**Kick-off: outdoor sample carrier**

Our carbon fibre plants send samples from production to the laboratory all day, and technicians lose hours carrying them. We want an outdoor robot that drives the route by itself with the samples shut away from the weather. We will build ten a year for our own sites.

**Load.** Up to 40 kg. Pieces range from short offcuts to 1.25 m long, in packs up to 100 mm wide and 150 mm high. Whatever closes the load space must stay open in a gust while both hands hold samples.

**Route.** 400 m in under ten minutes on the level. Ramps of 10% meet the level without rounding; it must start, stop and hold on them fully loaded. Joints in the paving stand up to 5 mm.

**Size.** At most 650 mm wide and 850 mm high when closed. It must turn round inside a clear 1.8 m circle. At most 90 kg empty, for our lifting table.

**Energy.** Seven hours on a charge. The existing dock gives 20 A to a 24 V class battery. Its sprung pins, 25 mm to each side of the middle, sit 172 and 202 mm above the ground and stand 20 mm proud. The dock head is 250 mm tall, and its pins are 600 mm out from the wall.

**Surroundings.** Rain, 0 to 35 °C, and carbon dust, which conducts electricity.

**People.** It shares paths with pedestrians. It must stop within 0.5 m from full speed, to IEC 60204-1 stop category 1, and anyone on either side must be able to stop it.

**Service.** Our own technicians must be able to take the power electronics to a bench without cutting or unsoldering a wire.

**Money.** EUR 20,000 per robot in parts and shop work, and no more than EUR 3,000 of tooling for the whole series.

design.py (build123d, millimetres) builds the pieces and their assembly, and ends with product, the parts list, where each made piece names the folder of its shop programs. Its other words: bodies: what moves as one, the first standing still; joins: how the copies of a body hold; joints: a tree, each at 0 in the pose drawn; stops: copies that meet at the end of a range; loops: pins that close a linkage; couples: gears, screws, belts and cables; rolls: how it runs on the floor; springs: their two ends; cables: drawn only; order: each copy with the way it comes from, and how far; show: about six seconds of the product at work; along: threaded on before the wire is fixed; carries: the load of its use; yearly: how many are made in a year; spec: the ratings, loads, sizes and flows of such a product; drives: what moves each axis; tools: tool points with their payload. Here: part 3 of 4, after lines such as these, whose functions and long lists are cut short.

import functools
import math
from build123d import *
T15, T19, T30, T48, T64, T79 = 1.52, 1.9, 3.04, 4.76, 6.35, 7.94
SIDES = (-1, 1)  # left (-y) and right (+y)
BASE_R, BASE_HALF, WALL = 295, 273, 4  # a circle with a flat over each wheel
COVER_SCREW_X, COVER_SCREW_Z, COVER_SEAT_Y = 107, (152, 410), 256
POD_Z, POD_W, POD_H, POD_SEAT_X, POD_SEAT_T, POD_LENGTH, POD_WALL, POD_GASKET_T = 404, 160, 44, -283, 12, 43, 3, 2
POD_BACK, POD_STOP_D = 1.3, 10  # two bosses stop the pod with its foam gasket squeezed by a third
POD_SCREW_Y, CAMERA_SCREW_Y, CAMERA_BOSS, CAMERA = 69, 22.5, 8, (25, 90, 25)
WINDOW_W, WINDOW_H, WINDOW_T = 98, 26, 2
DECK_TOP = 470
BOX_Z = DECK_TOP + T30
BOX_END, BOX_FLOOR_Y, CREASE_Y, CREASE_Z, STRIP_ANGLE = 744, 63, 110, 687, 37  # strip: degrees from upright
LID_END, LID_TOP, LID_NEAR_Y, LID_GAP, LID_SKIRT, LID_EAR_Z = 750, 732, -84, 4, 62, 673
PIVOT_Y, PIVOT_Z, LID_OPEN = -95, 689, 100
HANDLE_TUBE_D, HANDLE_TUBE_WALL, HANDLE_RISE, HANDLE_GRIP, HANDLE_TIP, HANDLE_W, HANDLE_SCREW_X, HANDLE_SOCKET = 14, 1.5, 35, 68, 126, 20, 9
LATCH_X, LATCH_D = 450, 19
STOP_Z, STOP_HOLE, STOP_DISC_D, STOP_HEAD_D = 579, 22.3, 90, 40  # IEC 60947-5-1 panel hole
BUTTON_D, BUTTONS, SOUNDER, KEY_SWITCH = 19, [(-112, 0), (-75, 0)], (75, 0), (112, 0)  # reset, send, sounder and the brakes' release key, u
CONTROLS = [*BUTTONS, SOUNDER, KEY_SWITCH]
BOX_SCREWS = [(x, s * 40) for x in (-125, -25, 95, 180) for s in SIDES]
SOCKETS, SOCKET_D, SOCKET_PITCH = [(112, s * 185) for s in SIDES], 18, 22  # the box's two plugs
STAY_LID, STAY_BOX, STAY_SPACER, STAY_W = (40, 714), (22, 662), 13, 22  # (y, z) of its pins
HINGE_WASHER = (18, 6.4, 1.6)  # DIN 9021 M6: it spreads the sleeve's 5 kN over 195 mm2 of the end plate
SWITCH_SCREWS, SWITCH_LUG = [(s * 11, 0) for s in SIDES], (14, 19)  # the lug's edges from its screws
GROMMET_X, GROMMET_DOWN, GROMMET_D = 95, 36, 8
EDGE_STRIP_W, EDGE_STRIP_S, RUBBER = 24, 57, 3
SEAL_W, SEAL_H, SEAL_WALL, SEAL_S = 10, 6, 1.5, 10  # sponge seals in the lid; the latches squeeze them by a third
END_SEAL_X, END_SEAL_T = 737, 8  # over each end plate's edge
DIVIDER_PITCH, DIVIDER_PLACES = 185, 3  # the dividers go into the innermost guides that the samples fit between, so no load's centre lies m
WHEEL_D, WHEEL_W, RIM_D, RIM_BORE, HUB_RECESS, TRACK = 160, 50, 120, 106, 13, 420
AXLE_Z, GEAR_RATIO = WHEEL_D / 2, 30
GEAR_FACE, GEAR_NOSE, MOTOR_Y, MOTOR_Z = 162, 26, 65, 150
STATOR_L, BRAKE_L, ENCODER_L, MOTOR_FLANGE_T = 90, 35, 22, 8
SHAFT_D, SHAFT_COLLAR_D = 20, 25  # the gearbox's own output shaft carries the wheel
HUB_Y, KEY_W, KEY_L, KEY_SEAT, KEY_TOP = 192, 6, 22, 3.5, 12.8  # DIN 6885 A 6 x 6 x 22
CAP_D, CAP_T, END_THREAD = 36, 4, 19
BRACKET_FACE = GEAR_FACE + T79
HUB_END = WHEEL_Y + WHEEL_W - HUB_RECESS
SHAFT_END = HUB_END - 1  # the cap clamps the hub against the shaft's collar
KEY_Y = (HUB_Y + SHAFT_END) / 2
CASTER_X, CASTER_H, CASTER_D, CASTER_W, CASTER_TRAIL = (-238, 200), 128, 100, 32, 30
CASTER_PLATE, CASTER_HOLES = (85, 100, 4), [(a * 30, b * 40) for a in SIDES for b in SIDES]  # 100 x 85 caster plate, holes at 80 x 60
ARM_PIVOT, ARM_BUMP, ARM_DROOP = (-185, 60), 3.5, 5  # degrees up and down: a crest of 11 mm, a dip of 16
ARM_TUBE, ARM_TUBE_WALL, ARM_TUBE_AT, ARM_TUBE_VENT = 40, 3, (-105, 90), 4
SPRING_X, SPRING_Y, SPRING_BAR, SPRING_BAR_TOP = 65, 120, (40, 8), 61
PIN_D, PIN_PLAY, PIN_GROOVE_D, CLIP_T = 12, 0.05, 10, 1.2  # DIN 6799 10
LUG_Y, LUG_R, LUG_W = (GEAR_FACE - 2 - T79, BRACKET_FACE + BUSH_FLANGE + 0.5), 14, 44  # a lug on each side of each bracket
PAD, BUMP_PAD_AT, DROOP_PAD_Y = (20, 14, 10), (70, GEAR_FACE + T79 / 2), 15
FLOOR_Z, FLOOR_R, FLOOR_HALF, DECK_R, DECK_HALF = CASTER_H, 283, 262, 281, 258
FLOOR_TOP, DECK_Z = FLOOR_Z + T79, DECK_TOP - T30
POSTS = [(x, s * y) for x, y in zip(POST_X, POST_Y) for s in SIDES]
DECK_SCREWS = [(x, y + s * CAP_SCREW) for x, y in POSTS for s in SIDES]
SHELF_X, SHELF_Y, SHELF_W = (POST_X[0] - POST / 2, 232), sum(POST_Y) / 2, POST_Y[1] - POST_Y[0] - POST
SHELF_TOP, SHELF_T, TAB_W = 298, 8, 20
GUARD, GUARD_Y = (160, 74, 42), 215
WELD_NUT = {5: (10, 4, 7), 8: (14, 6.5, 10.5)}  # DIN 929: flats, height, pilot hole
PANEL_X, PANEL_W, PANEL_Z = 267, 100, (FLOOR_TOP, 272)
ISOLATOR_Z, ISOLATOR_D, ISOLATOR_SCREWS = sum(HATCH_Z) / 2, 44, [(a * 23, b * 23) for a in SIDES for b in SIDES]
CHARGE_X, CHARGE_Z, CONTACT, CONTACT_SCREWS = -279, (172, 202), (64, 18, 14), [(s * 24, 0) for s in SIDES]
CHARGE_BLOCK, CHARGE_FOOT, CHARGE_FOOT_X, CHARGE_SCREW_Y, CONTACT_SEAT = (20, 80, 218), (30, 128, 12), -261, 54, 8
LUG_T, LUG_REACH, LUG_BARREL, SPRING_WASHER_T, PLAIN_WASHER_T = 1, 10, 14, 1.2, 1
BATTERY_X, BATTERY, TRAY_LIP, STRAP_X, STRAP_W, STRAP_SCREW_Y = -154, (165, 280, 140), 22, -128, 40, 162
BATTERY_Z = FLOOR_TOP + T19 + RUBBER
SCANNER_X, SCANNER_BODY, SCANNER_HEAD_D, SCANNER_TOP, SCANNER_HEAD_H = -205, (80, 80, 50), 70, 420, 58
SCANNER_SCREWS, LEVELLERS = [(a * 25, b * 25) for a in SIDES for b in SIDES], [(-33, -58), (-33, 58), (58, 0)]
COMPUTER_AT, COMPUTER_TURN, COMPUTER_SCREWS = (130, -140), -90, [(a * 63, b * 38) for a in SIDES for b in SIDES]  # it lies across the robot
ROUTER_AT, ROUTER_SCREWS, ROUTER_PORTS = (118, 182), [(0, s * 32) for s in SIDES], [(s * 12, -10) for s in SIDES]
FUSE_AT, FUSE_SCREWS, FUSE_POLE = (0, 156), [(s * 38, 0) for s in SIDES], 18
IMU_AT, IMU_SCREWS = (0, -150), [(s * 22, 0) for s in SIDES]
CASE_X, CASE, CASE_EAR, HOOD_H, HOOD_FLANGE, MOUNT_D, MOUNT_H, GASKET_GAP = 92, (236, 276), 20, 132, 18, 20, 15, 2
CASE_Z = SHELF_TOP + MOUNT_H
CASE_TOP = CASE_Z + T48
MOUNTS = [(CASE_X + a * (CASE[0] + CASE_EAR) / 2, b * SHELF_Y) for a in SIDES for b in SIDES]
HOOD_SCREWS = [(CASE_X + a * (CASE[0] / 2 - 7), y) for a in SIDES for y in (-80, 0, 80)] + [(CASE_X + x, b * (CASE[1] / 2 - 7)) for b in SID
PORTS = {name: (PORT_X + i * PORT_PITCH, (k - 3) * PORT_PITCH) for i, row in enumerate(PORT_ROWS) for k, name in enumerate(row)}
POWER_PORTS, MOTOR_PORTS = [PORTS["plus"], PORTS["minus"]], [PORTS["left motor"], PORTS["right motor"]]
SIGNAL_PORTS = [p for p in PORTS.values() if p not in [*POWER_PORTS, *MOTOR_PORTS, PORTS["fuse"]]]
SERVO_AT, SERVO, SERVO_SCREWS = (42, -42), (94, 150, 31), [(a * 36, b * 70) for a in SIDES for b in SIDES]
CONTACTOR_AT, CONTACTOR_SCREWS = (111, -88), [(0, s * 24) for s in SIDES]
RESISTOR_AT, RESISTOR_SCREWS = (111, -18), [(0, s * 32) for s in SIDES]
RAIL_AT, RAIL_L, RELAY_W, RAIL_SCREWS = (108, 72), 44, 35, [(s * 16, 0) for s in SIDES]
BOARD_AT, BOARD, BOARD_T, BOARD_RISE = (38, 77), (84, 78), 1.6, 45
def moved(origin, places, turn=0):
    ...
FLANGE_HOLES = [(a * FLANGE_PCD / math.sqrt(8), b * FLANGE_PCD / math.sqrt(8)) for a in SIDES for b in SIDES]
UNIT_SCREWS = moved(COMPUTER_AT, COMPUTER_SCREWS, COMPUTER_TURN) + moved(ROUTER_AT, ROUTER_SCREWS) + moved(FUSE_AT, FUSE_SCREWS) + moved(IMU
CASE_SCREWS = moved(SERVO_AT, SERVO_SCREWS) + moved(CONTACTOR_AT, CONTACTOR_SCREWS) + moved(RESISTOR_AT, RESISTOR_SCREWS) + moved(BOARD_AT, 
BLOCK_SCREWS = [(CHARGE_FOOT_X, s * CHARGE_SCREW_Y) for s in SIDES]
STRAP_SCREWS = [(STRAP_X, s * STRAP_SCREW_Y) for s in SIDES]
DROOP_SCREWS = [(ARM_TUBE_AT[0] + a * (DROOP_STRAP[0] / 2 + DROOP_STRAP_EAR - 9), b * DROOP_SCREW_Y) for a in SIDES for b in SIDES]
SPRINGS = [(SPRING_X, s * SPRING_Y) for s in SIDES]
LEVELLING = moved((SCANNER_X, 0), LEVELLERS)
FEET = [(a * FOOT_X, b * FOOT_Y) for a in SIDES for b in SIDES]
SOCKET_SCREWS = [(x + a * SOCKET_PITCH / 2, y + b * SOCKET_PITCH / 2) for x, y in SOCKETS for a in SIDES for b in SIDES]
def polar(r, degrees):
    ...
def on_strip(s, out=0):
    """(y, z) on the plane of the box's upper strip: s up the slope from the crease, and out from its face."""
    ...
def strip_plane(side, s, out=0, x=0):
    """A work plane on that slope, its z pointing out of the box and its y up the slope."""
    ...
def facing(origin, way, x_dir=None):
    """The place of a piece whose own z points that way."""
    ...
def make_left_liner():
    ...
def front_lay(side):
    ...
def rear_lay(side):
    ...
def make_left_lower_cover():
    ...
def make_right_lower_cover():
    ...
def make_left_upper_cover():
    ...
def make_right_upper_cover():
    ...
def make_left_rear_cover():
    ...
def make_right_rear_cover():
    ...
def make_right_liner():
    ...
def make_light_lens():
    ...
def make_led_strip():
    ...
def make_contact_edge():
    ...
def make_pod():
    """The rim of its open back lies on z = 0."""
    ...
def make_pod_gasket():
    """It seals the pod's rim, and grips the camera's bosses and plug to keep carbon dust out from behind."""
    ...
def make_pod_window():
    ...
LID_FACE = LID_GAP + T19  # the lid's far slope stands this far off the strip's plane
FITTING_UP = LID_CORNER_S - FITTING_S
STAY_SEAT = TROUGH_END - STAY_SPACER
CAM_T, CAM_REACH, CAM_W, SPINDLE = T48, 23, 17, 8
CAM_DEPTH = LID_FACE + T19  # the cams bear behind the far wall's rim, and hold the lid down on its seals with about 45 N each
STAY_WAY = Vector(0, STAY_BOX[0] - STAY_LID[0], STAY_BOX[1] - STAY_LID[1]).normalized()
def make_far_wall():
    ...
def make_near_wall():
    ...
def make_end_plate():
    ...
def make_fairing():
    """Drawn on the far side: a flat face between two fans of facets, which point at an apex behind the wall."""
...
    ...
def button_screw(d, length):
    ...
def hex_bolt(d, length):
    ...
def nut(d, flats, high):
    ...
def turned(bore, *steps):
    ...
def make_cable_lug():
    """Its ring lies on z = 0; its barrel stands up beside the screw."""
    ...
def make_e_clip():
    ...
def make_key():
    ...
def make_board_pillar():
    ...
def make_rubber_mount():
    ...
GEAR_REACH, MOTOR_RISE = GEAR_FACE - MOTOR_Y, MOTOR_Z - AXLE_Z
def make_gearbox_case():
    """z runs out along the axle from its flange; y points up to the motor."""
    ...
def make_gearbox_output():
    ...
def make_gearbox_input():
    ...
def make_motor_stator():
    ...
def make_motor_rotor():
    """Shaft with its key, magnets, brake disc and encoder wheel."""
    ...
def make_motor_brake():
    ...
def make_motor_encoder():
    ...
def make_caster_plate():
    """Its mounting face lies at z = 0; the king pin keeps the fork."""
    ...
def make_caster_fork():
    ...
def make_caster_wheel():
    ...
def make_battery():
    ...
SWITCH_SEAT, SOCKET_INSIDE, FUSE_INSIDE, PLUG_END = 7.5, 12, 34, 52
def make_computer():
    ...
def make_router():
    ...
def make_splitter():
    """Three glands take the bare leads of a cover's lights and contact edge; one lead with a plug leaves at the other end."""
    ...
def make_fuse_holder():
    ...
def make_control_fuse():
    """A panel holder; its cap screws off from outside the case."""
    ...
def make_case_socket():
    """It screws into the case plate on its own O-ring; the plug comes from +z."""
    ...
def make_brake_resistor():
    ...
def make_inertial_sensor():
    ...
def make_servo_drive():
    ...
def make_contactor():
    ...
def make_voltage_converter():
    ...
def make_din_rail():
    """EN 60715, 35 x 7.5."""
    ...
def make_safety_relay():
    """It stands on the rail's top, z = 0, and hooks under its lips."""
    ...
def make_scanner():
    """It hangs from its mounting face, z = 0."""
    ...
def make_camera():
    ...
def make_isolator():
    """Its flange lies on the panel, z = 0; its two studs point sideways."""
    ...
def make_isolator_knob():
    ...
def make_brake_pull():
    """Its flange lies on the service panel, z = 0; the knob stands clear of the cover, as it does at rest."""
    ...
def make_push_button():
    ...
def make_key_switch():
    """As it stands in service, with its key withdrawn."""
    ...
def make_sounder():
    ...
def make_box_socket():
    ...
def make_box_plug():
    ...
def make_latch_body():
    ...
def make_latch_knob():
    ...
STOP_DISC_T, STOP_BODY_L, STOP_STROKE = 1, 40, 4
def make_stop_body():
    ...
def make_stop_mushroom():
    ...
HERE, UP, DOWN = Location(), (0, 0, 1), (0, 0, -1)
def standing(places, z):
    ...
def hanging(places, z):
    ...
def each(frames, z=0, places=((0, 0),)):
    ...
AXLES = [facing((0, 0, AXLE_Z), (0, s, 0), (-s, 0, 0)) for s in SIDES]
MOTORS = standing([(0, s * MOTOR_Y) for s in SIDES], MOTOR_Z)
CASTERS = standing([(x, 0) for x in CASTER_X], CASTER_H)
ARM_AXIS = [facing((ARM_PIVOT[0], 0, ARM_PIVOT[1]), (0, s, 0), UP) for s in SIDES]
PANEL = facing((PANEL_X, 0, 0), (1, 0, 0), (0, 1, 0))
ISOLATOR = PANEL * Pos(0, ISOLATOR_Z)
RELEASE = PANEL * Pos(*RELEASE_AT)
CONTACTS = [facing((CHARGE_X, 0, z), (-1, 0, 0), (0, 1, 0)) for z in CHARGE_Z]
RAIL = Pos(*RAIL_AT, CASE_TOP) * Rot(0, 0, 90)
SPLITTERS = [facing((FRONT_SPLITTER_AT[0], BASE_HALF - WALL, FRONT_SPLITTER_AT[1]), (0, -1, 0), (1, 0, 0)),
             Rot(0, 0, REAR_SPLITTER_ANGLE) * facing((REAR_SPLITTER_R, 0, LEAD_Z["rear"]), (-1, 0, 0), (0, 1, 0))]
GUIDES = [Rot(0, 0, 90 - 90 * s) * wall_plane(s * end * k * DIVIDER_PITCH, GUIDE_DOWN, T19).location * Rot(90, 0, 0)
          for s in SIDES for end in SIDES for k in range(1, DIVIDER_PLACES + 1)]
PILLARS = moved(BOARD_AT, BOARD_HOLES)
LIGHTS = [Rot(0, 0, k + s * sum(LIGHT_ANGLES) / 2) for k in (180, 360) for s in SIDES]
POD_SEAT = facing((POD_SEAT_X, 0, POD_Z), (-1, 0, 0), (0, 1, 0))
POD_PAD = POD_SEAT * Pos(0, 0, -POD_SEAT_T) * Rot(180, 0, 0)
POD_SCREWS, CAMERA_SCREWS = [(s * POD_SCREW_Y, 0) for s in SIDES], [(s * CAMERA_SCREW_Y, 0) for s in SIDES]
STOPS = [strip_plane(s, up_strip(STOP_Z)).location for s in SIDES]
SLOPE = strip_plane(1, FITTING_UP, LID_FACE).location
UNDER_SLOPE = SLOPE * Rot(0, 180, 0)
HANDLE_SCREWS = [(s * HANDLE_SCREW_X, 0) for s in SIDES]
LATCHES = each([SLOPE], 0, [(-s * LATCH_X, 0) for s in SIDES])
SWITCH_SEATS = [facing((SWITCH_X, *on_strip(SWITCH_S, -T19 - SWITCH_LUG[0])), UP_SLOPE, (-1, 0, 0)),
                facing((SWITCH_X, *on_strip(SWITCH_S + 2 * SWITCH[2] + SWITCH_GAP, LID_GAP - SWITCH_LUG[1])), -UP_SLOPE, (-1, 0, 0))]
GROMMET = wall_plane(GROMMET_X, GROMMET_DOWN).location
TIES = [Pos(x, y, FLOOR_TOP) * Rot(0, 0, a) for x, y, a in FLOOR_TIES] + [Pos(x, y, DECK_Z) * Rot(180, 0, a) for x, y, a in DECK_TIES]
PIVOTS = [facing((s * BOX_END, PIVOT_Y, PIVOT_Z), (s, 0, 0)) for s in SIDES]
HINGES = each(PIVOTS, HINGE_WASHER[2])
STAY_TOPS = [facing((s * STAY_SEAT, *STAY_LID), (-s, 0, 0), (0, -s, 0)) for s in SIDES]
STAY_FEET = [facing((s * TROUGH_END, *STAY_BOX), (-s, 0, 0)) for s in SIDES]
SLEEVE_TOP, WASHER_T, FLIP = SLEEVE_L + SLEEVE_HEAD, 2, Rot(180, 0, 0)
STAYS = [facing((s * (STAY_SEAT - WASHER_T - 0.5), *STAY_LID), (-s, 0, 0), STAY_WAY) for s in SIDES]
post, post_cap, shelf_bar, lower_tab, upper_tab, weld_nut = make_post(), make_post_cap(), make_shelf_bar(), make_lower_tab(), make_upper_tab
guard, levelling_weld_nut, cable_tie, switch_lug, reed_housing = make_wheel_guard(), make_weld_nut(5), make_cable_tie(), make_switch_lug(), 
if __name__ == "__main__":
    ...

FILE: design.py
    pivot_lug, bracket, hub, tyre, wheel_cap, key = make_pivot_lug(), make_drive_bracket(), make_wheel_hub(), make_tyre(), make_wheel_cap(), make_key()
    gear_case, gear_output, gear_input = make_gearbox_case(), make_gearbox_output(), make_gearbox_input()
    stator, rotor, brake, encoder = make_motor_stator(), make_motor_rotor(), make_motor_brake(), make_motor_encoder()
    caster_plate, caster_fork, caster_wheel = make_caster_plate(), make_caster_fork(), make_caster_wheel()
    bush, e_clip, stop_pad, mount, pillar, gasket_stop = make_arm_bush(), make_e_clip(), make_stop_pad(), make_rubber_mount(), make_board_pillar(), ring(8, 4.3, GASKET_GAP)
    contact, cable_lug, spring_washer, plain_washer = make_charge_contact(), make_cable_lug(), ring(11, 5.3, SPRING_WASHER_T), ring(10, 5.3, PLAIN_WASHER_T)
    case_socket, splitter, button, divider, guide, end_seal = make_case_socket(), make_splitter(), make_push_button(), make_divider(), make_divider_guide(), make_end_seal()
    lens, led_strip, arm_pin, spring, spring_seat = make_light_lens(), make_led_strip(), make_arm_pin(), make_arm_spring(), make_spring_seat()
    insert_m4, insert_m5, clinch_nut = turned(4, (5, -8, 0)), turned(5, (6, -8, 0)), turned(6, (11, 0, 4), (8.7, -0.9, 0))
    end_plate, lug, sleeve, hinge_washer, handle_end = make_end_plate(), make_lid_lug(), make_pivot_sleeve(), ring(*HINGE_WASHER), make_handle_end()
    nylon_washer, stay_pin, socket, plug = ring(20, 10.5, WASHER_T), make_stay_pin(), make_box_socket(), make_box_plug()
    latch_body, latch_knob, latch_cam, cam_washer = make_latch_body(), make_latch_knob(), make_latch_cam(), ring(12, 4.3, 1)
    stop_disc, stop_body, mushroom = ring(STOP_DISC_D, STOP_HOLE, STOP_DISC_T), make_stop_body(), make_stop_mushroom()

    assembly = Compound(children=[
        Pos(0, 0, FLOOR_Z) * make_floor_plate(),  # Floor plate-1
        *[p * post for p in standing(POSTS, FLOOR_TOP)],  # Post
        *[p * post_cap for p in standing(POSTS, DECK_Z - T79)],  # Post cap
        *[Pos(0, s * SHELF_Y, SHELF_TOP - SHELF_T / 2) * shelf_bar for s in SIDES],  # Shelf bar
        *[AXLES[0] * Pos(*BRACKET_PIVOT, -s * (y + T79 / 2)) * pivot_lug for s in SIDES for y in LUG_Y],  # Pivot lug
        PANEL * make_service_panel(),  # Service panel-1
        Pos(BATTERY_X, 0, FLOOR_TOP) * make_battery_tray(),  # Battery tray-1
        *[facing((COVER_SCREW_X, s * COVER_SEAT_Y, COVER_SCREW_Z[0]), (0, s, 0), (s, 0, 0)) * lower_tab for s in SIDES],  # Lower tab
        *[Pos(0, s * GUARD_Y, FLOOR_TOP + GUARD[2]) * Rot(0, 0, 90 - 90 * s) * guard for s in SIDES],  # Wheel guard
        Pos(0, 0, DECK_Z) * make_deck(),  # Deck-1
        *[facing((COVER_SCREW_X, s * COVER_SEAT_Y, COVER_SCREW_Z[1]), (0, s, 0), (-s, 0, 0)) * upper_tab for s in SIDES],  # Upper tab
        *[p * weld_nut for p in hanging(BOX_SCREWS, DECK_Z)],  # Weld nut
        *[p * levelling_weld_nut for p in hanging(LEVELLING, DECK_Z)],  # Levelling weld nut
        *[p * cable_tie for p in TIES],  # Cable tie
        *[p * cap_screw(8, 12) for p in standing(DECK_SCREWS, DECK_TOP)],  # Deck screw

        *[AXLES[0] * Pos(0, 0, z) * bracket for z in (BRACKET_FACE, -GEAR_FACE)],  # Drive bracket
        *[p * cap_screw(5, 16) for p in each(AXLES, BRACKET_FACE, FLANGE_HOLES)],  # Gearbox screw
        *[p * key for p in each(AXLES, KEY_Y, [(SHAFT_D / 2 - KEY_SEAT, 0)])],  # Wheel key
        *[p * hub for p in AXLES],  # Wheel hub
        *[p * tyre for p in AXLES],  # Tyre
        *[p * wheel_cap for p in each(AXLES, HUB_END)],  # Wheel cap
        *[p * button_screw(8, 20) for p in each(AXLES, HUB_END + CAP_T)],  # Wheel screw
        *[p * gear_case for p in each(AXLES, GEAR_FACE)],  # Gearbox case
        *[p * gear_output for p in each(AXLES, GEAR_FACE)],  # Gearbox output
        *[p * gear_input for p in each(MOTORS, -MOTOR_RISE)],  # Gearbox input
        *[p * stator for p in MOTORS],  # Motor stator

        *[p * rotor for p in MOTORS],  # Motor rotor
        *[p * brake for p in MOTORS],  # Motor brake
        *[p * encoder for p in MOTORS],  # Motor encoder
        *[p * cap_screw(5, 16) for p in each(MOTORS, MOTOR_FLANGE_T, FLANGE_HOLES)],  # Motor screw

        *[p * caster_plate for p in CASTERS],  # Caster plate
        *[p * caster_fork for p in CASTERS],  # Caster fork
        *[facing((x + CASTER_TRAIL, 0, CASTER_D / 2), (0, 1, 0)) * caster_wheel for x in CASTER_X],  # Caster wheel
        *[p * cap_screw(8, 12) for p in hanging(FRONT_CASTER_SCREWS, CASTER_H - CASTER_PLATE[2])],  # Front caster screw
        *[p * cap_screw(8, 12) for p in hanging(REAR_CASTER_SCREWS, CASTER_H - CASTER_PLATE[2])],  # Rear caster screw
        facing((ARM_TUBE_AT[0], 0, ARM_TUBE_AT[1]), (0, 1, 0), UP) * make_arm_tube(),  # Arm tube-1
        Pos(SPRING_X, 0, SPRING_BAR_TOP - SPRING_BAR[1] / 2) * make_spring_bar(),  # Spring bar-1
        *[p * bush for p in each(ARM_AXIS, BRACKET_FACE)],  # Arm bush
        *[p * arm_pin for p in each(ARM_AXIS, PIN_Y)],  # Arm pin
        *[p * e_clip for z in (PIN_GROOVE_Y + 0.05, -PIN_GROOVE_Y - 0.05 - CLIP_T) for p in each(ARM_AXIS, PIN_Y + z)],  # Pin clip
        *[p * spring_seat for p in standing(SPRINGS, SPRING_BAR_TOP) + hanging(SPRINGS, FLOOR_Z)],  # Spring seat
        *[p * spring for p in standing(SPRINGS, SPRING_Z[0])],  # Arm spring
        Pos(ARM_TUBE_AT[0], 0, 0) * make_droop_strap(),  # Droop strap-1
        *[p * cap_screw(6, 10) for p in hanging(DROOP_SCREWS, FLOOR_Z - T30)],  # Droop screw
        *[Pos(x, s * y, z) * stop_pad for x, y, z in ((*BUMP_PAD_AT, BUMP_Z), (ARM_TUBE_AT[0], DROOP_PAD_Y, DROOP_Z)) for s in SIDES],  # Stop pad

        Pos(BATTERY_X, 0, FLOOR_TOP + T19) * make_battery_pad(),  # Battery pad-1
        Pos(BATTERY_X, 0, BATTERY_Z) * make_battery(),  # Battery-1
        Pos(STRAP_X, 0, 0) * make_battery_strap(),  # Battery strap-1
        Pos(STRAP_X, 0, STRAP_UNDER - RUBBER) * make_strap_pad(),  # Strap pad-1
        *[p * cap_screw(6, 10) for p in standing(STRAP_SCREWS, FLOOR_TOP + T19)],  # Strap screw
        Pos(*COMPUTER_AT, FLOOR_TOP) * Rot(0, 0, COMPUTER_TURN) * make_computer(),  # Computer-1
        Pos(*ROUTER_AT, FLOOR_TOP) * make_router(),  # Router-1
        Pos(*FUSE_AT, FLOOR_TOP) * make_fuse_holder(),  # Main fuse-1
        Pos(*IMU_AT, FLOOR_TOP) * make_inertial_sensor(),  # Inertial sensor-1
        *[p * cap_screw(4, 8) for p in standing(UNIT_SCREWS, FLOOR_TOP + 3)],  # Unit screw
        HERE * make_charge_block(),  # Charge block-1
        *[p * plain_washer for p in standing(BLOCK_SCREWS, FLOOR_TOP + CHARGE_FOOT[2])],  # Block washer
        *[p * cap_screw(5, 20) for p in standing(BLOCK_SCREWS, FLOOR_TOP + CHARGE_FOOT[2] + PLAIN_WASHER_T)],  # Block screw
        *[p * contact for p in CONTACTS],  # Charge contact
        *[p * FLIP * cap_screw(5, 16) for p in each(CONTACTS, -CONTACT_SEAT, CONTACT_SCREWS)],  # Contact screw
        *[p * FLIP * cable_lug for p in CONTACTS],  # Cable lug
        *[p * FLIP * spring_washer for p in each(CONTACTS, -LUG_T)],  # Terminal washer
        *[p * FLIP * cap_screw(5, 10) for p in each(CONTACTS, -LUG_T - SPRING_WASHER_T)],  # Terminal screw
        ISOLATOR * make_isolator(),  # Isolator-1
        ISOLATOR * make_isolator_knob(),  # Isolator knob-1
        *[p * cap_screw(4, 8) for p in each([ISOLATOR], 3, ISOLATOR_SCREWS)],  # Isolator screw
        RELEASE * make_brake_pull(),  # Brake pull-1
        RELEASE * Pos(0, 0, -T48) * FLIP * nut(BUTTON_D, 22, 3),  # Pull nut-1

        *[p * mount for p in standing(MOUNTS, SHELF_TOP)],  # Rubber mount
        Pos(0, 0, CASE_Z) * make_case_plate(),  # Case plate-1
        *[p * cap_screw(6, 10) for p in standing(MOUNTS, CASE_TOP)],  # Mount screw
        *[p * case_socket for p in hanging(POWER_PORTS, CASE_Z)],  # Power socket
        *[p * case_socket for p in hanging(MOTOR_PORTS, CASE_Z)],  # Motor socket
        *[p * case_socket for p in hanging(SIGNAL_PORTS, CASE_Z)],  # Signal socket
        *[p * plug for p in hanging(POWER_PORTS, CASE_Z)],  # Power plug
        *[p * plug for p in hanging(MOTOR_PORTS, CASE_Z)],  # Motor plug
        *[p * plug for p in hanging(SIGNAL_PORTS, CASE_Z)],  # Signal plug
        Pos(*PORTS["fuse"], CASE_Z) * FLIP * make_control_fuse(),  # Control fuse-1
        Pos(*SERVO_AT, CASE_TOP) * make_servo_drive(),  # Servo drive-1
        Pos(*CONTACTOR_AT, CASE_TOP) * make_contactor(),  # Contactor-1
        Pos(*RESISTOR_AT, CASE_TOP) * make_brake_resistor(),  # Brake resistor-1
        Pos(*BOARD_AT, CASE_TOP) * make_voltage_converter(),  # Voltage converter-1
        *[p * cap_screw(4, 8) for p in standing(CASE_SCREWS, CASE_TOP + 3)],  # Case screw
        RAIL * make_din_rail(),  # DIN rail-1
        *[p * button_screw(4, 6) for p in standing(moved(RAIL_AT, RAIL_SCREWS), CASE_TOP + 1)],  # Rail screw
        RAIL * Pos(0, 0, 7.5) * make_safety_relay(),  # Safety relay-1
        *[p * pillar for p in standing(PILLARS, CASE_TOP)],  # Board pillar
        Pos(*BOARD_AT, CASE_TOP + BOARD_RISE) * make_io_board(),  # IO board-1
        *[p * cap_screw(3, 6) for p in standing(PILLARS, CASE_TOP + BOARD_RISE + BOARD_T)],  # Board screw
        Pos(CASE_X, 0, CASE_TOP) * make_case_gasket(),  # Case gasket-1
        *[p * gasket_stop for p in standing(HOOD_SCREWS, CASE_TOP)],  # Gasket stop
        Pos(CASE_X, 0, CASE_TOP + GASKET_GAP) * make_hood_flange(),  # Hood flange-1
        Pos(CASE_X, 0, HOOD_TOP) * make_case_hood(),  # Case hood-1
        *[p * cap_screw(4, 10) for p in standing(HOOD_SCREWS, CASE_TOP + GASKET_GAP + T30)],  # Hood screw

        *[p * hex_bolt(5, 50) for p in hanging(LEVELLING, SCANNER_TOP)],  # Levelling screw
        *[p * nut(5, 8, 4.7) for p in standing(LEVELLING, SCANNER_TOP + T48) + hanging(LEVELLING, DECK_Z - WELD_NUT[5][1])],  # Levelling nut
        Pos(SCANNER_X, 0, SCANNER_TOP) * make_scanner_plate(),  # Scanner plate-1
        Pos(SCANNER_X, 0, SCANNER_TOP) * make_scanner(),  # Laser scanner-1
        *[p * cap_screw(5, 12) for p in standing(moved((SCANNER_X, 0), SCANNER_SCREWS), SCANNER_TOP + T48)],  # Scanner screw

        front_lay(-1).inverse() * make_left_lower_cover(),  # Left lower cover-1
        front_lay(1).inverse() * make_right_lower_cover(),  # Right lower cover-1
        front_lay(-1).inverse() * make_left_upper_cover(),  # Left upper cover-1
        front_lay(1).inverse() * make_right_upper_cover(),  # Right upper cover-1
        HERE * make_left_liner(),  # Left liner-1
        HERE * make_right_liner(),  # Right liner-1
        rear_lay(-1).inverse() * make_left_rear_cover(),  # Left rear cover-1
        rear_lay(1).inverse() * make_right_rear_cover(),  # Right rear cover-1
        *[facing((COVER_SCREW_X, s * BASE_HALF, z), (0, s, 0)) * button_screw(5, 25) for s in SIDES for z in COVER_SCREW_Z],  # Cover screw
        *[p * insert_m5 for p in hanging(FEET, FLOOR_TOP)],  # Foot insert
        *[p * cap_screw(5, 16) for p in hanging(FEET, FLOOR_Z)],  # Foot screw
        *[p * led_strip for p in LIGHTS],  # LED strip
        *[p * lens for p in LIGHTS],  # Light lens
        HERE * make_contact_edge(),  # Contact edge-1
        *[p * splitter for p in SPLITTERS],  # Splitter box
        POD_SEAT * Pos(0, 0, CAMERA_BOSS) * make_camera(),  # Depth camera-1
        *[p * cap_screw(3, 25) for p in each([POD_PAD], 0, CAMERA_SCREWS)],  # Camera screw
        POD_SEAT * make_pod_gasket(),  # Pod gasket-1
        POD_SEAT * Pos(0, 0, POD_BACK) * make_pod(),  # Pod-1
        POD_SEAT * Pos(0, 0, POD_BACK + POD_LENGTH - WINDOW_T) * make_pod_window(),  # Pod window-1
        *[p * FLIP * insert_m4 for p in each([POD_SEAT], 0, POD_SCREWS)],  # Pod insert
        *[p * cap_screw(4, 20) for p in each([POD_PAD], 0, POD_SCREWS)],  # Pod screw

        Pos(0, 0, DECK_TOP) * make_saddle(),  # Saddle-1
        HERE * make_near_wall(),  # Near wall-1
        HERE * make_far_wall(),  # Far wall-1
        *[Pos(s * (BOX_END - T30 / 2), 0, 0) * end_plate for s in SIDES],  # End plate
        Rot(0, 0, 180) * make_fairing(),  # Fairing-1
        HERE * make_far_fairing(),  # Far fairing-1
        *[p * button_screw(8, 16) for p in standing(BOX_SCREWS, BOX_Z + T19)],  # Box screw
        Pos(0, 0, BOX_Z + T19) * make_cargo_mat(),  # Cargo mat-1
        *[p * guide for p in GUIDES],  # Divider guide
        *[facing((s * DIVIDER_PITCH, 0, 0), (1, 0, 0), (0, 1, 0)) * divider for s in SIDES],  # Divider
        strip_plane(-1, EDGE_STRIP_S, -T19).location * make_edge_strip(),  # Edge strip-1
        *[p * stop_disc for p in STOPS],  # Stop disc
        *[p * stop_body for p in each(STOPS, STOP_DISC_T)],  # Stop switch
        *[p * mushroom for p in each(STOPS, STOP_DISC_T)],  # Stop mushroom
        *[p * FLIP * nut(22, 27, 4) for p in each(STOPS, -T15)],  # Stop nut
        *[p * button for p in each(STOPS[1:], 0, BUTTONS)],  # Push button
        STOPS[1] * Pos(*SOUNDER) * make_sounder(),  # Sounder-1
        STOPS[1] * Pos(*KEY_SWITCH) * make_key_switch(),  # Key switch-1
        *[p * FLIP * nut(BUTTON_D, 22, 3) for p in each(STOPS[1:], -T15, CONTROLS)],  # Button nut
        *[p * socket for p in hanging(SOCKETS, DECK_TOP)],  # Box socket
        *[p * cap_screw(3, 6) for p in hanging(SOCKET_SCREWS, DECK_TOP - 3)],  # Socket screw
        *[p * plug for p in hanging(SOCKETS, DECK_TOP)],  # Box plug
        *[p * switch_lug for p in SWITCH_SEATS],  # Switch lug
        SWITCH_SEATS[0] * reed_housing,  # Lid switch-1
        *[p * cap_screw(4, 12) for p in each(SWITCH_SEATS, SWITCH_SEAT, SWITCH_SCREWS)],  # Switch screw
        GROMMET * turned(3.5, (GROMMET_D + 1, -2, 0), (GROMMET_D, 0, T19), (GROMMET_D + 4, T19, T19 + 2)),  # Grommet-1

        HERE * make_lid(),  # Lid-1
        *[p * lug for p in each(STAY_TOPS, -T64)],  # Lid lug
        strip_plane(1, SEAL_S, LID_GAP).location * FLIP * make_lid_seal(),  # Lid seal-1
        *[facing((s * (END_SEAL_X + END_SEAL_T / 2), 0, 0), (1, 0, 0), (0, 1, 0)) * end_seal for s in SIDES],  # End seal
        SWITCH_SEATS[1] * reed_housing,  # Lid magnet-1
        *[SLOPE * Rot(0, 0, 90 + 90 * s) * handle_end for s in SIDES],  # Handle end
        SLOPE * Pos(0, 0, HANDLE_RISE) * Rot(0, 90, 0) * make_handle_tube(),  # Handle tube-1
        *[p * insert_m5 for p in each([UNDER_SLOPE], 0, HANDLE_SCREWS)],  # Handle insert
        *[p * button_screw(5, 10) for p in each([UNDER_SLOPE], T19, HANDLE_SCREWS)],  # Handle screw
        *[p * latch_body for p in LATCHES],  # Latch body
        *[p * FLIP * nut(LATCH_D, 23, 3.5) for p in each(LATCHES, -T19)],  # Latch nut
        *[p * latch_knob for p in LATCHES],  # Latch knob
        *[p * latch_cam for p in each(LATCHES, -CAM_DEPTH)],  # Latch cam
        *[p * FLIP * cam_washer for p in each(LATCHES, -CAM_DEPTH - CAM_T)],  # Cam washer
        *[p * FLIP * button_screw(4, 8) for p in each(LATCHES, -CAM_DEPTH - CAM_T - 1)],  # Cam screw
        *[p * FLIP * clinch_nut for p in each(PIVOTS, -T30)],  # Clinch nut
        *[p * hinge_washer for p in PIVOTS],  # Hinge washer
        *[p * nylon_washer for p in HINGES + STAY_TOPS],  # Pivot washer
        *[p * sleeve for p in HINGES + STAY_TOPS],  # Pivot sleeve
        *[p * button_screw(6, 20) for p in each(HINGES, SLEEVE_TOP)],  # Hinge screw
        *[p * button_screw(6, 16) for p in each(STAY_TOPS, SLEEVE_TOP)],  # Pivot screw
        *[p * stay_pin for p in STAY_FEET],  # Stay pin
        *[p * FLIP * button_screw(6, 16) for p in each(STAY_FEET, -T30)],  # Stay screw
        STAYS[0] * make_stay(),  # Stay-1
        STAYS[1] * make_locking_stay(),  # Locking stay-1
    ])


# ---------------------------------------------------------------- Product
def copies(name, *numbers):
    return [f"{name}-{n}" for n in numbers]


def first(name, count):
    return copies(name, *range(1, count + 1))


def made(material, finish, *names, **more):
    return {n: {"folder": n.lower().replace(" ", "_"), "material": material, "finish": finish, **more} for n in names}


def bought(what, material, finish, grams, **more):
    return {"bought": what, "material": material, "finish": finish, "grams": grams, **more}


def standard(what, *names, finish="stainless steel"):
    return {n: {"bought": what, "finish": finish} for n in names}


def thread(male, d, low, high, pitch=None, at=(0, 0)):
    return {"male": male, "d": d, "pitch": pitch or PITCH[d], "from": [*at, low], "to": [*at, high]}


def connector(name, what, material, finish):
    return {f"{name} socket": bought(f"keyed bulkhead socket M16, {what}, IP67", material, finish, 25, threads=[thread(True, 16, 0, -8, 1.5), thread(True, 16, 8, 18, 0.75)]),
            f"{name} plug": bought(f"keyed cable plug M16, {what}, IP67", material, finish, 30, threads=[thread(False, 16, 8, 18, 0.75)])}


def panel_nut(d, high):
    return bought(f"panel nut M{d}x1", "brass C360", "nickel", round(d * high / 15), threads=[thread(False, d, 0, high, 1)])


WHITE, FRAME, BLACK = "#f3f3ef paint", "dark grey paint", "black plastic"
GEARBOX = "right-angle planetary wheel gearbox 30:1, 60 mm flange, 44 N m, 20 mm output shaft in sealed taper roller bearings for 3000 N, IP65"
MOTOR = "brushless servo motor 24 V 200 W 3000 rpm IP65 with spring brake 1.3 N m, 4:1 hand release lever for a Bowden cable, and 1024-line magnetic encoder"
CASTER = "swivel caster 100 mm, 150 kg, sealed races, plate 100 x 85"
STOP = "emergency stop switch 22 mm, 2 NC 24 V 3 A, twist release, IP67"
MAIN_SWITCH = "battery isolator switch 100 A 48 V, IP67"
LATCH = "quarter-turn latch 19 mm with wing knob"

pieces = {
    **made("mild steel S235", FRAME, "Floor plate", "Post", "Post cap", "Shelf bar", "Pivot lug", "Service panel", "Battery tray", "Wheel guard", "Lower tab", "Deck", "Upper tab",
           "Arm tube", "Spring bar", "Drive bracket", "Droop strap", "Battery strap"),
    **made("mild steel S235", "zinc steel", "Stay", "Locking stay"),
    **made("aluminium 6061-T6", "aluminium", "Wheel hub", "Handle tube"),
    **made("stainless steel 303", "stainless steel", "Wheel cap", "Arm pin", "Pivot sleeve", "Stay pin"),
    **made("rubber", "#0d4a35 plastic", "Tyre"),  # polyurethane rubber, 75 Shore A for grip on wet ground
    **made("phosphor bronze", "bronze", "Arm bush"),
    **made("stainless steel 304", "stainless steel", "Arm spring"),
    **made("acetal (POM)", BLACK, "Spring seat"),
    **made("rubber EPDM", "black rubber", "Stop pad", "Battery pad", "Cargo mat", "Edge strip"),
    **made("foam", "black rubber", "Strap pad", "Case gasket", "Pod gasket", "Lid seal", "End seal"),  # soft closed-cell EPDM
    **made("brass C360", "nickel", "Charge contact"),
    **made("aluminium 5052-H32", "aluminium", "Case plate", "Case hood", "Hood flange", "Scanner plate", "Divider"),
    **made("FR4", "green", "IO board"),
    **made("PA12", WHITE, "Left lower cover", "Right lower cover", "Left upper cover", "Right upper cover", "Left rear cover", "Right rear cover", "Pod"),
    **made("PA12", "#141e8c paint", "Left liner", "Right liner"),
    **made("PA12", BLACK, "Handle end", "Charge block"),
    **made("acrylic", "#3df08c plastic", "Light lens"),
    **made("acrylic", "clear", "Pod window"),
    **made("aluminium 5052-H32", WHITE, "Saddle", "Near wall", "Far wall", "End plate", "Fairing", "Far fairing", "Lid", "Lid lug", "Switch lug"),
    **made("aluminium 6063-T6", WHITE, "Divider guide"),
    **made("stainless steel 304", "stainless steel", "Latch cam"),

    "Gearbox case": bought(GEARBOX, "aluminium 6061-T6", "aluminium", 1500, threads=[thread(False, 5, 0, -11, at=p) for p in FLANGE_HOLES]
                           + [{"male": False, "d": 5, "pitch": PITCH[5], "from": [x, MOTOR_RISE, z - GEAR_REACH], "to": [x, MOTOR_RISE - 11, z - GEAR_REACH]} for x, z in FLANGE_HOLES]),
    "Gearbox output": bought(GEARBOX, "alloy steel 42CrMo4", "steel", 620, threads=[thread(False, 8, SHAFT_END - GEAR_FACE, SHAFT_END - GEAR_FACE - END_THREAD + 1)]),
    "Gearbox input": bought(GEARBOX, "alloy steel 42CrMo4", "steel", 130),
    "Motor stator": bought(MOTOR, "aluminium 6061-T6", "black paint", 850),
    "Motor rotor": bought(MOTOR, "steel C45", "steel", 380),
    "Motor brake": bought(MOTOR, "mild steel S235", "zinc steel", 380),
    "Motor encoder": bought(MOTOR, "aluminium 6061-T6", "black paint", 90),
    "Caster plate": bought(CASTER, "mild steel S235", "zinc steel", 330),
    "Caster fork": bought(CASTER, "mild steel S235", "zinc steel", 400),
    "Caster wheel": bought(CASTER, "TPU", "#0d4a35 plastic", 330),
    "Wheel key": bought("parallel key DIN 6885 A 6 x 6 x 22", "steel C45", "steel", 6),
    "Weld nut": bought("weld nut DIN 929 M8", "cold-heading steel C10C", FRAME, 5, threads=[thread(False, 8, -1, WELD_NUT[8][1])]),
    "Levelling weld nut": bought("weld nut DIN 929 M5", "cold-heading steel C10C", FRAME, 2, threads=[thread(False, 5, -1, WELD_NUT[5][1])]),
    "Cable tie": bought("cable tie on a hex pillar M3 x 50", "PA6", BLACK, 2, threads=[thread(True, 3, 0, -3)]),
    "Grommet": bought("rubber grommet for an 8 mm hole", "rubber EPDM", "black rubber", 1),
    "Gasket stop": bought("spacer sleeve 8 x 4.3 x 2", "stainless steel 304", "stainless steel", 0.6),
    "Control fuse": bought("cartridge fuse 6.3 A 125 V DC in a sealed panel holder M16", "PA6-GF30 V0", BLACK, 25, threads=[thread(True, 16, 0, -8, 1.5)]),
    **connector("Power", "1 pole, 24 V 70 A", "PA6-GF30 V0", "orange plastic"),
    **connector("Motor", "3 poles 24 V 30 A and 2 poles 5 A", "zinc", "nickel"),
    **connector("Signal", "8 to 19 poles, 24 V 3 A", "zinc", "nickel"),
    "Battery": bought("LiFePO4 battery pack 25.6 V 50 Ah with BMS protection, thermistor, charge counter with RS-485 port, and a switched, fused charge port, IP65", "ABS", "#2460b8 plastic", 12500),
    "Computer": bought("fanless computer 24 V 25 W, IP67", "aluminium 6063-T6", "dark grey paint", 1200),
    "Router": bought("wireless router 24 V 5 W with two antennas, IP67", "aluminium 6063-T6", BLACK, 250),
    "Splitter box": bought("splitter box with terminals and four glands, 24 V 4 A, IP67", "PBT-GF30", "grey plastic", 50),
    "Main fuse": bought("MIDI fuse 60 A 58 V in a sealed holder", "PA6-GF30 V0", BLACK, 70),
    "Inertial sensor": bought("inertial sensor 5 V 0.5 W, IP68", "aluminium 6061-T6", "orange paint", 40),
    "Servo drive": bought("two-channel servo drive 24 V, 2 x 15 A, 30 A peak, for 18 to 32 volt packs, with two-channel safe torque off (PL e), quick stop input, a switched brake output for each motor, fault contact and brake chopper", "aluminium 6063-T6", "dark grey paint", 650),
    "Voltage converter": bought("DC/DC converter 24 V 100 W, regulated to 1%, 18 to 36 volts in, cooled through its base plate", "aluminium 6063-T6", "black paint", 190),
    "Brake resistor": bought("aluminium-housed brake resistor 3.3 ohm, 250 J a stop", "aluminium 6063-T6", "gold", 60),
    "Contactor": bought("sealed DC contactor 100 A with precharge and mirror contact, coil 24 V 2 W", "PA6-GF30 V0", BLACK, 190),
    "Safety relay": bought("configurable safety relay 24 V 3 W, eight two-channel inputs, feedback loop, four two-channel outputs 3 A with off delay, two signal outputs, with DIN rail clip", "PA6-GF30 V0", "yellow plastic", 240),
    "DIN rail": bought("DIN rail EN 60715 35 x 7.5", "galvanised steel DX51D", "zinc steel", 19),
    "Laser scanner": bought("outdoor safety laser scanner 270 degrees, 24 V 6 W, IP65", "aluminium A380", BLACK, 800, threads=[thread(False, 5, 0, -8.5, at=p) for p in SCANNER_SCREWS]),
    "Depth camera": bought("stereo depth camera 5 V 2 W", "aluminium 6061-T6", "dark grey paint", 75, threads=[thread(False, 3, 0, 6.5, at=p) for p in CAMERA_SCREWS]),
    "LED strip": bought("green LED strip 24 V 2 W, IP67", "PVC", "#3df08c plastic", 8),
    "Contact edge": bought("safety contact edge 12 mm, 24 V, 8k2", "rubber EPDM", "black rubber", 90),
    "Isolator": bought(MAIN_SWITCH, "PA6-GF30 V0", BLACK, 160),
    "Isolator knob": bought(MAIN_SWITCH, "PA6-GF30", "red plastic", 15),
    "Brake pull": bought("spring-return pull knob 19 mm for two Bowden cables", "PA6-GF30", "orange plastic", 80, threads=[thread(True, BUTTON_D, 0, -22, 1)]),
    "Pull nut": panel_nut(BUTTON_D, 3),
    "Push button": bought("push button 19 mm, 24 V 2 A, IP67", "stainless steel 304", "stainless steel", 25, threads=[thread(True, BUTTON_D, 0, -22, 1)]),
    "Key switch": bought("key switch 19 mm, spring return, 2 NO 24 V 1 A, IP67", "stainless steel 304", "stainless steel", 35, threads=[thread(True, BUTTON_D, 0, -22, 1)]),
    "Sounder": bought("panel buzzer 19 mm, 24 V 20 mA, 85 dB, IP67", "stainless steel 304", "stainless steel", 25, threads=[thread(True, BUTTON_D, 0, -22, 1)]),
    "Button nut": panel_nut(BUTTON_D, 3),
    "Stop switch": bought(STOP, "PA6-GF30 V0", "#a8281e plastic", 40, threads=[thread(True, 22, 0, -16, 1)]),
    "Stop mushroom": bought(STOP, "PA6", "#d8203c plastic", 15),
    "Stop nut": panel_nut(22, 4),
    "Stop disc": bought("emergency stop legend disc 90 mm", "PVC", "#f5b800 plastic", 8),
    "Box socket": bought("keyed flange socket M16, 19 poles, 24 V 3 A, IP67", "zinc", "nickel", 30, threads=[thread(True, 16, 8, 18, 0.75)]),
    "Box plug": bought("keyed cable plug M16, 19 poles, 24 V 3 A, IP67", "zinc", "nickel", 35, threads=[thread(False, 16, 8, 18, 0.75)]),
    "Lid switch": bought("coded reed safety switch 24 V 0.1 A, IP67", "PBT-GF30", "red plastic", 25),
    "Lid magnet": bought("coded magnet for the reed switch", "PBT-GF30", "red plastic", 20),
    "Latch body": bought(LATCH, "zinc", BLACK, 16, threads=[thread(True, LATCH_D, 0, 0.2 - CAM_DEPTH, 1)]),
    "Latch knob": bought(LATCH, "zinc", BLACK, 25, threads=[thread(False, 4, 0.2 - CAM_DEPTH - CAM_T, -1.5)]),
    "Latch nut": panel_nut(LATCH_D, 3.5),
    "Cam washer": bought("washer DIN 9021 M4", "stainless steel 304", "stainless steel", 1),
    "Hinge washer": bought("washer DIN 9021 M6", "stainless steel 304", "stainless steel", 3),
    "Terminal washer": bought("conical spring washer DIN 6796 M5", "stainless spring steel 301", "stainless steel", 0.7),  # drawn flat, as it is when tight
    "Cable lug": bought("right-angle crimp cable lug M5, 4 mm2", "copper", "tin", 3),
    **standard("ISO7089 M5", "Block washer"),
    "Rubber mount": bought("rubber mount 20 x 15, M6 stud and M6 hole", "rubber NR", "black rubber", 14, threads=[thread(True, 6, 0, -10), thread(False, 6, MOUNT_H, MOUNT_H - 6.5)]),
    "Board pillar": bought(f"hex pillar M3 x {BOARD_RISE}, male and female", "brass C360", "nickel", 10, threads=[thread(True, 3, 0, -4), thread(False, 3, BOARD_RISE, BOARD_RISE - 6.5)]),
    **standard("DIN6799 10", "Pin clip"),
    **standard("ISO4017 M5x50", "Levelling screw"),
    **standard("ISO4032 M5", "Levelling nut"),
    **standard("CLINCH M6", "Clinch nut"),
    **standard("NYLON M10", "Pivot washer", finish="white plastic"),
    **standard("INSERT M5x8", "Foot insert", "Handle insert", finish="brass"),
    **standard("INSERT M4x8", "Pod insert", finish="brass"),
    **standard("ISO4762 M3x6", "Board screw", "Socket screw"),
    **standard("ISO4762 M3x25", "Camera screw"),
    **standard("ISO4762 M4x8", "Unit screw", "Case screw", "Isolator screw"),
    **standard("ISO4762 M4x10", "Hood screw"),
    **standard("ISO4762 M4x12", "Switch screw"),
    **standard("ISO4762 M4x20", "Pod screw"),
    **standard("ISO4762 M5x10", "Terminal screw"),
    **standard("ISO4762 M5x12", "Scanner screw"),
    **standard("ISO4762 M5x16", "Motor screw", "Gearbox screw", "Foot screw", "Contact screw"),
    **standard("ISO4762 M5x20", "Block screw"),
    **standard("ISO4762 M6x10", "Strap screw", "Droop screw", "Mount screw"),
    **standard("ISO4762 M8x12", "Deck screw", "Front caster screw", "Rear caster screw"),
    **standard("ISO7380 M4x6", "Rail screw"),
    **standard("ISO7380 M4x8", "Cam screw"),
    **standard("ISO7380 M5x10", "Handle screw"),
    **standard("ISO7380 M5x25", "Cover screw", finish="blackened steel"),
    **standard("ISO7380 M6x16", "Stay screw", "Pivot screw"),
    **standard("ISO7380 M6x20", "Hinge screw"),
    **standard("ISO7380 M8x16", "Box screw"),
    **standard("ISO7380 M8x20", "Wheel screw"),
}

PAIRS = [(1, -1, "left", "front"), (2, 1, "right", "rear")]  # copy number, sign, side, end
STAY_COPIES, FAIRINGS, LID_SEALS = ["Stay-1", "Locking stay-1"], ["Fairing-1", "Far fairing-1"], ["Lid seal-1", *first("End seal", 2)]
GUIDE_COPIES = [copies("Divider guide", *range(k + 1, k + 1 + len(GUIDES) // 2)) for k in (0, len(GUIDES) // 2)]  # on the near and the far wall
bodies = {"frame": ["Floor plate-1"],
          "arm": ["Arm tube-1", "Spring bar-1", *first("Spring seat", 2), *first("Gearbox screw", 8), *first("Motor screw", 8),
                  *(c for name in ("Drive bracket", "Arm bush", "Gearbox case", "Motor stator", "Motor brake", "Motor encoder") for c in first(name, 2))],
          "lid": ["Lid-1", *LID_SEALS, "Switch lug-2", "Lid magnet-1", *copies("Switch screw", 3, 4), "Handle tube-1", *copies("Pivot washer", 3, 4), *copies("Pivot sleeve", 3, 4),
                  *(c for name in ("Lid lug", "Pivot screw", "Handle end", "Handle insert", "Handle screw", "Latch body", "Latch nut") for c in first(name, 2))],
          "isolator knob": ["Isolator knob-1"]}
SLOPE_OUT, STOP_OUT = [0, *polar(1, STRIP_ANGLE)], {s: [0, s * polar(1, STRIP_ANGLE)[0], polar(1, STRIP_ANGLE)[1]] for s in SIDES}
joints = [
    # The springs press the drive arm down and the ground sets it: it stands at 0 on a level floor, and swings only as its wheels follow a dip or a crest
    {"name": "drive arm", "type": "hinge", "on": "frame", "moves": "arm", "at": [ARM_PIVOT[0], 0, ARM_PIVOT[1]], "axis": [0, -1, 0], "range": [-ARM_DROOP, ARM_BUMP], "holds_by": "load"},
    {"name": "lid", "type": "hinge", "on": "frame", "moves": "lid", "at": [0, PIVOT_Y, PIVOT_Z], "axis": [1, 0, 0], "range": [0, LID_OPEN], "after": {"front latch": 90, "rear latch": 90}, "holds_by": "hand"},
    {"name": "isolator", "type": "hinge", "on": "frame", "moves": "isolator knob", "at": [PANEL_X, 0, ISOLATOR_Z], "axis": [1, 0, 0], "range": [0, 90], "holds_by": ["Isolator-1", "Isolator knob-1"]},
]
drives, couples, loops = [], [], []
for n, s, side, end in PAIRS:
    bodies[f"{side} wheel"] = [f"{name}-{n}" for name in ("Gearbox output", "Wheel key", "Wheel hub", "Tyre", "Wheel cap", "Wheel screw")]
    bodies[f"{side} rotor"] = [f"Motor rotor-{n}", f"Gearbox input-{n}"]
    bodies[f"{end} fork"], bodies[f"{end} caster wheel"] = [f"Caster fork-{n}"], [f"Caster wheel-{n}"]
    bodies[f"{end} stay"], bodies[f"{side} mushroom"] = [STAY_COPIES[n - 1]], [f"Stop mushroom-{n}"]
    bodies[f"{end} latch"] = [f"{name}-{n}" for name in ("Latch knob", "Latch cam", "Cam washer", "Cam screw")]
    joints += [
        {"name": f"{side} wheel", "type": "hinge", "on": "arm", "moves": f"{side} wheel", "at": [0, s * TRACK / 2, AXLE_Z], "axis": [0, -1, 0]},
        {"name": f"{side} rotor", "type": "hinge", "on": "arm", "moves": f"{side} rotor", "at": [0, s * MOTOR_Y, MOTOR_Z], "axis": [0, 0, 1]},
        {"name": f"{end} swivel", "type": "hinge", "on": "frame", "moves": f"{end} fork", "at": [CASTER_X[n - 1], 0, CASTER_H - 15], "axis": [0, 0, 1]},
        {"name": f"{end} caster axle", "type": "hinge", "on": f"{end} fork", "moves": f"{end} caster wheel", "at": [CASTER_X[n - 1] + CASTER_TRAIL, 0, CASTER_D / 2], "axis": [0, -1, 0]},
        {"name": f"{end} stay", "type": "hinge", "on": "lid", "moves": f"{end} stay", "at": [s * (STAY_SEAT - 4), *STAY_LID], "axis": [1, 0, 0]},
        {"name": f"{end} latch", "type": "hinge", "on": "lid", "moves": f"{end} latch", "at": [s * LATCH_X, *on_strip(FITTING_UP, LID_FACE)], "axis": SLOPE_OUT, "range": [0, 90], "holds_by": [f"Latch body-{n}", f"Latch knob-{n}"]},
        {"name": f"{side} stop", "type": "slide", "on": "frame", "moves": f"{side} mushroom", "at": list(STOPS[n - 1].position), "axis": STOP_OUT[s], "range": [-STOP_STROKE, 0], "holds_by": [f"Stop switch-{n}", f"Stop mushroom-{n}"]},
    ]
    # 0.64 N m x 30 x 0.9 = 17 N m, against 7.5 N m to start up 10% with the full load; the peak is the gearbox's limit
    drives.append({"joint": f"{side} wheel", "by": [f"Motor stator-{n}", f"Motor rotor-{n}"], "rated": 17, "peak": 44, "speed": 3000 * 6 / GEAR_RATIO, "brake": True})
    couples.append({"follows": f"{side} rotor", "drive": f"{side} wheel", "ratio": s * GEAR_RATIO, "between": [f"Gearbox input-{n}", f"Gearbox output-{n}"], "unit": True})
    loops.append({"between": [f"{end} stay", "frame"], "type": "slot", "at": [s * (STAY_SEAT - 4), *STAY_BOX], "axis": [1, 0, 0], "along": list(STAY_WAY)})


def joined(how, pieces, *others):
    return [[piece, other, how] for piece in pieces for other in others]


def paired(how, these, those):
    return [[a, b, how] for a, b in zip(these, those)]


LOWER, UPPER, LINERS, REARS = ([f"{side} {what}-1" for side in ("Left", "Right")] for what in ("lower cover", "upper cover", "liner", "rear cover"))
LIT = [LOWER[1], LOWER[0], *REARS]
joins = [
    # MIG fillets on the chassis, projection welds on the nuts
    *joined("weld", [*first("Post", 4), "Service panel-1", *first("Pivot lug", 4), "Battery tray-1", *first("Wheel guard", 2), *first("Lower tab", 2)], "Floor plate-1"),
    *paired("weld", first("Post cap", 4), first("Post", 4)),
    *paired("weld", 2 * first("Shelf bar", 2), first("Post", 4)),
    *joined("weld", first("Upper tab", 2) + first("Weld nut", 8) + first("Levelling weld nut", 3), "Deck-1"),
    *joined("weld", first("Drive bracket", 2), "Arm tube-1", "Spring bar-1"),
    # TIG seams on the case and the box
    ["Hood flange-1", "Case hood-1", "weld"], ["Switch lug-1", "Far wall-1", "weld"],
    ["Near wall-1", "Far wall-1", "weld"],
    *joined("weld", [*first("End plate", 2), "Saddle-1"], "Near wall-1", "Far wall-1"),
    *paired("weld", FAIRINGS, ["Near wall-1", "Far wall-1"]),
    *joined("weld", GUIDE_COPIES[0], "Near wall-1"), *joined("weld", GUIDE_COPIES[1], "Far wall-1"),
    *joined("weld", FAIRINGS, "Saddle-1"),
    *joined("weld", [*first("Lid lug", 2), "Switch lug-2"], "Lid-1"),
    # Press fits and clinched fasteners
    *paired("press", first("Arm bush", 2), first("Drive bracket", 2)),
    *paired("press", first("Clinch nut", 2), first("End plate", 2)),
    *paired("press", first("Foot insert", 4), LOWER + REARS),
    *joined("press", first("Pod insert", 2), "Pod-1"),
    *paired("press", first("Handle insert", 2), first("Handle end", 2)),
    ["Safety relay-1", "DIN rail-1", "clamp"],
    *paired("overmould", first("Tyre", 2), first("Wheel hub", 2)),
    *joined("rests", first("Divider", 2), "Cargo mat-1"),
    # Methacrylate on the covers, contact adhesive on rubber and foam
    *([*pair, "glue"] for pair in (LOWER, UPPER, LINERS, REARS)),
    *paired("glue", 2 * LINERS, LOWER + UPPER),
    *paired("glue", first("LED strip", 4), LIT),
    *paired("glue", first("Light lens", 4), LIT),
    *joined("glue", ["Contact edge-1"], *LOWER),
    *paired("glue", first("Splitter box", 2), [LOWER[1], REARS[1]]),
    *joined("glue", first("Handle end", 2), "Handle tube-1"),
    *joined("glue", copies("Stop pad", 1, 2), "Floor plate-1"),
    *joined("glue", copies("Stop pad", 3, 4), "Droop strap-1"),
    *joined("glue", ["Cargo mat-1"], "Near wall-1", "Far wall-1"),
    *joined("glue", LID_SEALS, "Lid-1"),
    ["Edge strip-1", "Near wall-1", "glue"],
    ["Pod window-1", "Pod-1", "glue"], ["Strap pad-1", "Battery strap-1", "glue"], ["Battery pad-1", "Battery tray-1", "glue"],
]


def put(names, way=None, travel=40, **more):
    step = {"put": [names] if isinstance(names, str) else names, **more}
    return {**step, "from": list(way), "travel": travel} if way else step


def group(name, *steps):
    return {"group": name, "steps": list(steps)}


def against(way):
    return [-v for v in way]


FRONT, BACK = (-1, 0, 0), (1, 0, 0)


def four(name, n):
    return copies(name, *range(4 * n - 3, 4 * n + 1))


def drive_steps(n, s, side):
    out, this = (0, s, 0), lambda name: f"{name}-{n}"
    return [put([this("Gearbox case"), this("Gearbox output"), this("Gearbox input")], path=[[0, (GEAR_FACE - SHAFT_END - 3) * s, 0], [0, 0, 90]]), put(four("Gearbox screw", n), out), put(this("Wheel key"), (-s, 0, 0), 20),
            group(f"{side} tyred wheel", put(this("Wheel hub")), put(this("Tyre"), out, 60)), put(f"@{side} tyred wheel", out, 60), put(this("Wheel cap"), out, 20), put(this("Wheel screw"), out)]


def caster(n):
    return [f"Caster plate-{n}", f"Caster fork-{n}", f"Caster wheel-{n}"]


def light_steps(numbers):
    return [put(f"{name}-{k}", (LIGHTS[k - 1] * Pos(1, 0, 0)).position, 25) for k in numbers for name in ("LED strip", "Light lens")]


SOCKET_COPIES, PLUG_COPIES = ([c for name, ports in (("Power", POWER_PORTS), ("Motor", MOTOR_PORTS), ("Signal", SIGNAL_PORTS)) for c in first(f"{name} {half}", len(ports))] for half in ("socket", "plug"))

# Screws in metal go in with medium threadlocker, those in the case plate with thread sealant.
# The drive arm is pinned with its springs slack, and jacked up with 290 N at the axle while the droop strap is screwed on.
# The front cover's two leads are plugged in from the open rear; the rear cover's lead is long enough to be plugged in with the cover 300 off.
order = [
    put("Floor plate-1"), put(["Battery tray-1", "Service panel-1", *first("Wheel guard", 2), *first("Lower tab", 2)], UP), put(copies("Pivot lug", 1, 3), DOWN), put(copies("Pivot lug", 2, 4), DOWN),
    put(first("Post", 4), UP), put(first("Shelf bar", 2), UP, 180), put(first("Post cap", 4), UP), put([*first("Stop pad", 2), *copies("Spring seat", 3, 4)], DOWN, 60), put(first("Arm spring", 2), DOWN),
    group("drive arm", put(["Arm tube-1", "Spring bar-1"]), *(put(f"{name}-{n}", (0, s, 0), 20) for name in ("Drive bracket", "Arm bush") for n, s, *_ in PAIRS),
          *(step for n, s, side, end in PAIRS for step in drive_steps(n, s, side)), put(first("Spring seat", 2), UP)),
    put("@drive arm", DOWN, 190), *(put(f"Arm pin-{n}", (0, s, 0), 2 * PIN_HALF + 80) for n, s, *_ in PAIRS), put(first("Pin clip", 4), DOWN, 30),
    group("droop strap", put("Droop strap-1"), put(copies("Stop pad", 3, 4), UP, 90)), put("@droop strap", DOWN, 90), put(first("Droop screw", 4), DOWN, 90),
    *(put([f"Motor {name}-{n}" for name in ("stator", "rotor", "brake", "encoder")], UP, 350) for n in (1, 2)), put(first("Motor screw", 8), UP, 160),
    put(caster(1), DOWN), put(caster(2), DOWN), put(first("Front caster screw", 4) + first("Rear caster screw", 4), DOWN),
    put(["Isolator-1", "Isolator knob-1"], BACK, 70), put(first("Isolator screw", 4), BACK), put("Brake pull-1", BACK, 70), put("Pull nut-1", FRONT),
    put("Computer-1", path=[[0, 0, 50], [0, -220, 0]]), put(["Router-1", "Main fuse-1"], path=[[0, 0, 50], [0, 220, 0]]), put("Inertial sensor-1", path=[[0, 0, 50], [0, -220, 0]]),
    put(first("Unit screw", len(UNIT_SCREWS)), UP), put(first("Cable tie", 2), UP, 80),
    put("Battery pad-1", UP), put("Battery-1", path=[[0, 0, 25], [-220, 0, 0]]), group("strap", put("Battery strap-1"), put("Strap pad-1", DOWN, 160)), put("@strap", UP, 160), put(first("Strap screw", 2), UP),
    group("charge block", put("Charge block-1"), put(first("Charge contact", 2), FRONT), *(put(first(name, count), BACK) for name, count in (("Contact screw", 4), ("Cable lug", 2), ("Terminal washer", 2), ("Terminal screw", 2)))),
    put("@charge block", path=[[0, 0, 6], [-80, 0, 0]]), put(first("Block washer", 2), UP), put(first("Block screw", 2), UP),
    group("hood", put("Case hood-1"), put("Hood flange-1", DOWN)),
    group("case", put("Case plate-1"), put([*SOCKET_COPIES, "Control fuse-1"], DOWN, 50), put("DIN rail-1", UP), put(first("Rail screw", 2), UP), put("Safety relay-1", FRONT, 60),
          put([*first("Board pillar", 4), "Servo drive-1", "Contactor-1", "Brake resistor-1", "Voltage converter-1"], UP, 60), put(first("Case screw", len(CASE_SCREWS)), UP, 60), put("IO board-1", UP), put(first("Board screw", 4), UP),
          put("Case gasket-1", UP, 120), put(first("Gasket stop", 12), UP), put("@hood", UP, 120), put(first("Hood screw", 12), UP)),
    put(first("Rubber mount", 4), UP), put("@case", path=[[0, 0, 3], [330, 0, 0]]), put(first("Mount screw", 4), UP), put(PLUG_COPIES, path=[[0, 0, -50], [-20, 0, 0], [0, -400, 0]]),
    group("scanner", put("Laser scanner-1"), put("Scanner plate-1", UP), put(first("Scanner screw", 4), UP), put(first("Levelling screw", 3), DOWN, 120),
          put(copies("Levelling nut", 1, 2, 3), UP, 60), put(copies("Levelling nut", 4, 5, 6), UP)),
    group("deck", put("Deck-1"), put(first("Upper tab", 2) + first("Weld nut", 8) + first("Levelling weld nut", 3), DOWN), put(copies("Cable tie", 3, 4), DOWN), put("@scanner", DOWN, 90)),
    put("@deck", UP, 180), put(first("Deck screw", 8), UP),
